**Kick-off: 1U horizontal cable organizer panel**

Installers who fit out data racks want somewhere tidy for the patch cords between a 24-port patch panel and the switch below it. Today the cords hang across the ports and get pulled by accident. We will make a horizontal cable organizer panel that sits between the two, at 20,000 a year.

**Rack**
- 19-inch rack to IEC 60297, one unit: 482.6 mm wide at most, and within 44.45 mm of height when closed.
- Four M6 rack screws on 465.1 x 31.75 mm centres.
- No more than 60 mm in front of the posts, because of the rack door.

**Cords**
- 24 Cat 6 cords, up to 6.2 mm thick, which may all leave at the same end.
- Ports lie up to 210 mm either side of the middle. Each cord must find an entry within 10 mm sideways of its port.
- Cords must also reach the rear from either half of the panel, with their plugs on (12 x 15 mm).

**Use**
- Closed, it hides the cords from the front. It opens and closes by hand without tools, with 10 to 60 N at one end. Open, it must not get in the way of the ports above and below.
- It carries 10 kg of cords, tugs included, open or closed. It may sag up to 1 mm into the unit below, and must spring back.
- Dry indoor rooms. Bare hands reach in, so nothing may cut skin or cord jackets.

**Business**
- 0.8 kg at most, so that one person can hold it in place while driving the screws.
- Factory cost of 6.50 dollars at most, tools included.

Processes and suppliers are open.

## Design

**What 24 cords and 10 kg ask for**

Twenty-four cords of 6.2 mm have a section of 24 x 30.2 = 725 mm². All of it may pass one end of the panel, so the duct needs about 1,000 mm² of plain room there.

The 10 kg is 100 N, lying along the lower side. With its middle 23 mm in front of the posts, it turns the panel by 100 x 23 = 2,300 N·mm. Over screws 31.75 mm apart that is 72 N, shared by two M6 screws, which is nothing to them. The hard part is sag. A panel 43.65 mm high has only 0.4 mm to the edge of its unit, so the lower side may sink 1.4 mm in all.

**A comb duct with a loose cover**

Rings on a plate would be cheap, but they neither lead each cord to its port nor hide it. I choose a duct whose upper and lower sides are combs: a cord is pushed into a slot from the front and turns into the duct.

The front needs a closure. A hinged one, some 43 mm high, reaches out between the hand and the ports while open, or folds over them, and it needs pins. A screwed one needs a tool, or thumbscrews to pay for. A loose cover that snaps over the finger tips avoids all this, and leaves two pieces with no joint to pay for.

**Slots set by the ports**

Each comb has 25 slots at 17 mm pitch, one for each of the 24 cords and one over. No port is more than 8.5 mm from a slot's middle. The slots are 6.5 mm wide, and about 6.35 mm after powder coating, so a 6.2 mm cord passes. That leaves fingers 10.5 mm wide, and 8.25 mm at the ends.

The slots stop 10 mm from the rack face. With the cover on, 26 mm of each slot stays open, enough for four cords in a row.

Between the straight parts of the combs the duct is 40.65 mm high and about 25 mm deep. The 24 cords fill some 70% of that, and the space between the finger tips is spare. The door limit would allow 9 mm more depth, but that would lengthen the load's lever, so I leave it.

**Two windows to the rear**

A plug of 12 x 15 mm measures 19 mm across its corners, so the windows are 24 mm high. Each is 176 mm long with round ends. One window right across would leave two long, soft strips under the combs; a 36 mm bridge in the middle ties them together.

**Steel, 1.5 mm for the base**

Aluminium would need 1.44 times the thickness for the same stiffness, and so half the mass of steel. At about three times the price per kilogram, the sheet would cost half as much again. The cost aim decides for steel.

I estimate that the loaded comb sinks 1.1 mm in 1.5 mm sheet. Stiffness goes with the cube of thickness, so 1.2 mm would sink about twice as far and break the limit. At 2 mm the base grows from 0.50 to 0.66 kg and the product to 0.87 kg, over its limit. So it is 1.5 mm, in S235, because the fingers work as springs and need a guaranteed yield point.

**A snap that mild steel must survive**

Each finger dips into the duct, rises to a crest and ends in a tip sloping inward at 30 degrees. The cover is a shallow channel whose flanges end in lips leaning inward at 18 degrees. The lips ride up the tips, pass the crests and settle behind them, while the tips stop the cover's face.

Bare, the crests stand 40.7 mm apart and the lips' edges 38.4 mm. Coated, and with one lip hooked first, I estimate that 0.9 mm a side must give. If a finger gave all of it over the 29 mm from slot end to crest, its stress would be 3 x 210,000 x 1.5 x 0.9 / (2 x 29²), about 500 MPa, twice the yield. The wall and the cover must therefore take over half the travel; whether they do has to be worked out before release. This need is one reason for a cover of only 0.8 mm; the other is mass, since at 1.5 mm it would bring the product to 0.89 kg.

Painted steel has a friction of 0.2 to 0.3, or 11 to 17 degrees. The lips' 18 degrees is steeper, so the crests draw the cover home, and a pull on one edge still releases it. Each bare crest stands 0.35 mm beyond its seat, which keeps the cover from rattling. The lips' edges reach 0.8 mm further in than the seated crests.

**Ears and earth**

The wall runs out into two ears. Each oblong slot, 14 x 6.5 mm, lets its screw sit about 2 mm further out or nearly 6 mm further in than nominal. The backs of the ears are masked from the paint, so that the base takes the rack's earth from the posts, if these are bare metal.

**Dies, then two bends**

One base has about 4.5 m of slot edge. At 20,000 a year that is 90 km, too much to trace by laser at this price, so its blank comes from a progressive die, and the cover's from another.

For the base, coil slit to the panel's width is pierced, the cut edges are coined round, and the finger bends are formed while the blank is flat. The two square bends follow on a brake, with a gooseneck punch that clears the inward tips. This asks for inside radii of one thickness, flat metal between the finger bends (over 4 mm), and slots and windows clear of the square bends (about 7 mm). Notches 3 mm wide free the ends of those bends.

The cover's lips are also formed in its die, and its flanges on the brake. One degree at a square bend moves a crest by over 0.6 mm, so the width across the crests and the cover's mouth are gauged there.

Burrs go to the inside of the square bends, the corners of the finger tips, the lips and the ears' outer ends have 2 mm radii, and both pieces get 60 to 80 microns of light grey polyester powder.

**Bought parts and assembly**

Nothing is bought but sheet and powder; the screws and cage nuts belong to the rack. After coating, the fingers and ears are checked, crests and mouth are gauged, one lip is hooked, the other pressed on, and the hold is tried. On site the cover comes off, four screws go in, the cords are laid and the cover goes back.

**Check against the brief**

- Rack screws: met; the slots take M6 on the given centres.
- Width: met. At 482.6 mm bare, the paint on the ends of the ears would take it about 0.15 mm over. The base is therefore slit to 482.0 mm, which makes up to 482.0 + 2 x 0.08 = 482.16 mm with paint and leaves 0.44 mm for the slitting tolerance.
- Height closed: to be tested. It is 43.8 mm coated, which leaves 0.3 mm a side, but the crests push the cover's flanges out a little. If their push, still to be worked out, is more, the cover must be narrower.
- Depth: met, 50.4 mm with the cover on, before paint.
- Cords: met for 24 of 6.2 mm leaving at one end; entries within 8.5 mm.
- Plugs to the rear: met on both halves, 24 mm high.
- Hidden cords: met over the cover's 476 mm, but missed over the last 3 mm of each ear. A cover of 433 mm would save 0.02 kg, but it would only span the duct and show the cords in front of the ears, over 24.5 mm at each end. The 3 mm are for placing it by hand, as nothing centres it along the duct and it must stay within 482.6 mm. This stays open: the cover needs end stops and more length, or the buyer's consent, not yet asked.
- Clear ports: met; the cover lifts away completely.
- Hand force: to be tested; estimated at about 30 N from one end.
- 10 kg: to be tested; estimated at 0.7 to 0.8 mm into the next unit. The screws' play can add nearly 0.2 mm, which uses up the 1 mm, so windows of less height must stiffen the wall. The roots of the bend notches may yield locally. Springing back isn't shown: the notches' stress has to be worked out, and their radii enlarged if it passes 235 MPa.
- Safe edges: to be tested on coated parts. The burrs face the hands and cords in the duct, and powder lies thin on sharp edges, so both dies also coin these edges round, which makes them dearer. The model shows these edges square.
- Mass: met, 0.71 kg bare and 0.73 kg painted, of 0.8 kg.
- Dry rooms: met; bare steel loses at most 1.3 microns a year there (ISO 9223, C1).
- Cost: not costed. Plain steel, two pieces, no joints and stamped blanks serve it. Sheet, work, powder and both dies must still be added up against 6.50 dollars.

Some weak spots stay open. An end finger yields at about 235 x 3.09 / 26 = 28 N at its crest, 26 mm beyond the slot's rounded end, so a firm hand can bend one, and it must be made wider. Forcing both lips over at once brings the base to about its yield, so the cover needs a mark on the lip to hook first. Only friction holds the cover along the duct, and the cover has no earth bond of its own; the buyer must be asked if it needs one. Thick Cat 6A cords do not pass the slots.

design.py (build123d, millimetres) builds the pieces and their assembly, and ends with product, the parts list, where each made piece names the folder of its shop programs. Its other words: bodies: what moves as one, the first standing still; joints: a tree, each at 0 in the pose drawn; after: joints that move first; holds_by: the pair that keeps a setting, or hand, or load; followers: pushed along until they touch; order: each copy with the way it comes from, and how far; show: about six seconds of the product at work; stands: false if it is held, hung or bolted down; mounted: what a wall, door or bench holds; comes_out: pulls right out; limbs: a latch, tab or flap that bends as part of its piece; carries: the load of its use; yearly: how many are made in a year; spec: the ratings, loads, sizes and flows of such a product; turn: leaves its place by turning; tools: tool points with their payload.

FILE: design.py
"""19-inch 1U cable organizer: a finger duct of steel sheet and its snap-on cover."""

from math import cos, radians, sin, tan

from build123d import *


# Sheet gauges, also the inside bend radii
BASE_T = 1.5
COVER_T = 0.8  # thin enough to take a share of the snap
BASE_BEND, COVER_BEND = 2 * BASE_T, 2 * COVER_T  # outside radii
CORNER_R = 2

# Rack face: IEC 60297, 19 inch, 1U; the slots take M6 screws on 465.1 x 31.75 centres
PANEL_W, PANEL_H = 482.0, 43.65  # bare; the paint on the ears' ends must stay within 482.6
EAR_SLOT_L, EAR_SLOT_W = 14, 6.5
EAR_SLOT_X, EAR_SLOT_Z = 461.5, 31.75  # between the slots' middles
RELIEF_W, RELIEF_DEPTH = 3, 3.75

# Duct
DUCT_L = 431
WINDOW_L, WINDOW_H, WINDOW_PITCH = 176, 24, 212
SLOTS, SLOT_PITCH, SLOT_W = 25, 17, 6.5  # coated, they pass Cat 6 cords of 6.2
ROOT = 10

# Cover
COVER_L = 476  # reaches over the ears, to hide the cords there too
COVER_W = PANEL_H
FLANGE, LIP = 8, 6
LIP_ANGLE = 18  # steeper than the paint's angle of friction, so that the crests draw the cover home
HOLE_D, HOLE_END = 3, 6.5  # holes to hang it by on the coating line
HOLE_UP = 5
COVER_X, COVER_Y = 57.5, -123

# Finger, along the middle of the sheet: a shank, a dip, a rise to the crest, and a lead-in tip
SHANK = 27
DIP, DIP_SLOPE = 7, 45
SLOPE = 30  # on both sides of the crest
TIP = 11.5
# With both coats the preload is 0.55; crests and lips are gauged at the brake, which keeps it between 0.2 and 0.9
PRELOAD = 0.35  # each free crest stands so far beyond its seat on the lip


def corner_gap(radius, angle):
    """How far an arc falls short of the corner of two tangents that slope away at this angle."""
    return radius * (1 / cos(radians(angle)) - 1)


SHANK_Z = (PANEL_H - BASE_T) / 2
CREST_TO_FACE = TIP * cos(radians(SLOPE)) + BASE_T / 2 * sin(radians(SLOPE))  # to the inside of the fitted cover
LIP_Z = COVER_W / 2 - COVER_T - (CREST_TO_FACE + COVER_T / 2 - FLANGE) * tan(radians(LIP_ANGLE))  # its inside, over the crest
CREST_Z = LIP_Z - corner_gap(BASE_BEND, LIP_ANGLE) + PRELOAD
CREST_CORNER_Z = CREST_Z - BASE_T / 2 + corner_gap(1.5 * BASE_T, SLOPE)
RISE = (CREST_CORNER_Z - SHANK_Z + DIP * sin(radians(DIP_SLOPE))) / sin(radians(SLOPE))

# Half sections as legs (length, heading), from the middle of the wall or face outward
BASE_LEGS = [(SHANK_Z, 90), (SHANK, 180), (DIP, 180 + DIP_SLOPE), (RISE, 180 - SLOPE), (TIP, 180 + SLOPE)]
COVER_LEGS = [((COVER_W - COVER_T) / 2, 0), (FLANGE, 90), (LIP, 90 + LIP_ANGLE)]


def corners(start, legs):
    """The corner points (y, z) along the middle of the sheet."""
    points = [start]
    for length, heading in legs:
        y, z = points[-1]
        points.append((y + length * cos(radians(heading)), z + length * sin(radians(heading))))
    return points


BASE_LINE = corners((-BASE_T / 2, 0), BASE_LEGS)
COVER_LINE = corners((0, COVER_T / 2), COVER_LEGS)
DEPTH = -BASE_LINE[-1][0] + BASE_T / 2 * sin(radians(SLOPE))  # from the rack face to the finger tips


def free_corners(part, line, thickness):
    """The short edges across the sheet at the free end of a section."""
    return [e for e in part.edges().filter_by(lambda e: abs(e.length - thickness) < 0.01)
            if (Vector(e.center().Y, e.center().Z) - Vector(line[-1])).length < 0.01]


def make_base():
    """Origin: the middle of the face that lies on the rack's posts."""
    with BuildPart() as base:
        # upper half of the wall, with its comb
        with BuildSketch(Plane.YZ):
            with BuildLine():
                FilletPolyline(*BASE_LINE, radius=1.5 * BASE_T)
            trace(line_width=BASE_T)
        extrude(amount=DUCT_L / 2, both=True)
        # cable slots, which leave the fingers
        with BuildSketch(Plane.XY):
            with Locations((0, -ROOT - DEPTH / 2)), GridLocations(SLOT_PITCH, 0, SLOTS, 1):
                SlotOverall(DEPTH, SLOT_W, rotation=90)
        extrude(amount=PANEL_H, mode=Mode.SUBTRACT)
        fillet(free_corners(base, BASE_LINE, BASE_T), CORNER_R)
        mirror(about=Plane.XY)
        # ears
        with BuildSketch(Plane.XZ):
            RectangleRounded(PANEL_W, PANEL_H, CORNER_R)
            Rectangle(DUCT_L, PANEL_H, mode=Mode.SUBTRACT)
        extrude(amount=BASE_T)
        # screw slots, bend reliefs and windows
        with BuildSketch(Plane.XZ):
            with GridLocations(EAR_SLOT_X, EAR_SLOT_Z, 2, 2):
                SlotOverall(EAR_SLOT_L, EAR_SLOT_W)
            with GridLocations(DUCT_L + RELIEF_W, PANEL_H, 2, 2):
                SlotOverall(2 * RELIEF_DEPTH, RELIEF_W, rotation=90)
            with GridLocations(WINDOW_PITCH, 0, 2, 1):
                SlotOverall(WINDOW_L, WINDOW_H)
        extrude(amount=BASE_T, mode=Mode.SUBTRACT)
    return base.part


def make_cover():
    """Origin: the middle of its outer face; the open side is up."""
    with BuildPart() as cover:
        # half of the face, with its flange and lip
        with BuildSketch(Plane.YZ):
            with BuildLine():
                FilletPolyline(*COVER_LINE, radius=1.5 * COVER_T)
            trace(line_width=COVER_T)
        extrude(amount=COVER_L / 2, both=True)
        fillet(free_corners(cover, COVER_LINE, COVER_T), CORNER_R)
        mirror(about=Plane.XZ)
        # hanging holes, in one flange only
        with BuildSketch(Plane.XZ):
            with Locations((0, HOLE_UP)), GridLocations(COVER_L - 2 * HOLE_END, 0, 2, 1):
                Circle(HOLE_D / 2)
        extrude(amount=COVER_W, mode=Mode.SUBTRACT)
    return cover.part


# The cover is tipped up on its far flange, then pushed on until its face meets the finger tips
AXIS_Z = PANEL_H / 2
TIP_UP_AT = [COVER_X, COVER_Y + COVER_W / 2 - COVER_BEND, COVER_BEND]
WAY_ON = Vector(-COVER_X, -DEPTH - COVER_T - (TIP_UP_AT[1] - COVER_BEND), 0)
COMBS = {"upper fingers": 1, "lower fingers": -1}

if __name__ == "__main__":
    assembly = Compound(children=[
        Location((0, 0, AXIS_Z)) * make_base(),  # Base-1
        Location((COVER_X, COVER_Y, 0)) * make_cover(),  # Cover-1
    ])

product = {
    "name": "19-inch 1U cable organizer panel",
    "yearly": 20000,
    "pieces": {  # the paint is a light grey powder coat
        "Base": {"folder": "base", "material": "mild steel S235", "finish": "#ccd1ca paint"},  # its fingers need a sure yield point
        "Cover": {"folder": "cover", "material": "steel DC01", "finish": "#ccd1ca paint"},
    },
    "bodies": {"base": ["Base-1"], "cover": ["Cover-1"]},
    # The crests bear on the lips' slopes and draw the cover against the tips; along the duct, their friction holds it with some 45 N.
    "joints": [{"name": "cover", "type": "turn-slide", "on": "base", "moves": "cover",
                "comes_out": True, "holds_by": ["Cover-1", "Base-1"],
                "at": TIP_UP_AT, "axis": list(WAY_ON.normalized()), "about": [-1, 0, 0],
                "range": {"turn": [0, 90], "slide": [0, WAY_ON.length]}, "after": {"cover.turn": 90}}],
    "limbs": [{"name": name, "of": "Base-1",
               "box": [[-PANEL_W / 2, -DEPTH - BASE_T, min(0, side * PANEL_H)], [PANEL_W / 2, -BASE_BEND, max(0, side * PANEL_H)]],
               "at": [0, -BASE_BEND, AXIS_Z + side * SHANK_Z], "axis": [side, 0, 0], "range": [0, 1.9]}
              for name, side in COMBS.items()],
    "followers": [{"joint": name, "between": [name, "Cover-1"], "toward": -1} for name in COMBS],
    "order": [{"put": ["Base-1"]}, {"put": ["Cover-1"], "from": [0, 0, 1], "travel": 50}],
    "show": [{"move": {"cover.turn": 90}, "seconds": 1.5},
             {"move": {"cover.slide": 0.85 * WAY_ON.length}, "seconds": 1.5},  # until the lips are round the tips
             {"move": {"cover.slide": WAY_ON.length}, "seconds": 2},  # over the crests
             {"move": {"cover.slide": WAY_ON.length}, "seconds": 1}],
    "stands": False,
    "mounted": ["Base-1"],  # by the rack's own four M6 screws and cage nuts
    "carries": [{"on": ["Base-1"], "newtons": 100}],  # 5 kg of cords a side, which lie along the lower comb
    "spec": {"mates": [["Base-1", "rack 19 1U"]],
             # the cover and the cords come off first, then the rack's screws are undone
             "swap": {"pull": [0, -1, 0], "grip": "Base-1", "tools": True},
             "grams": 710},
}
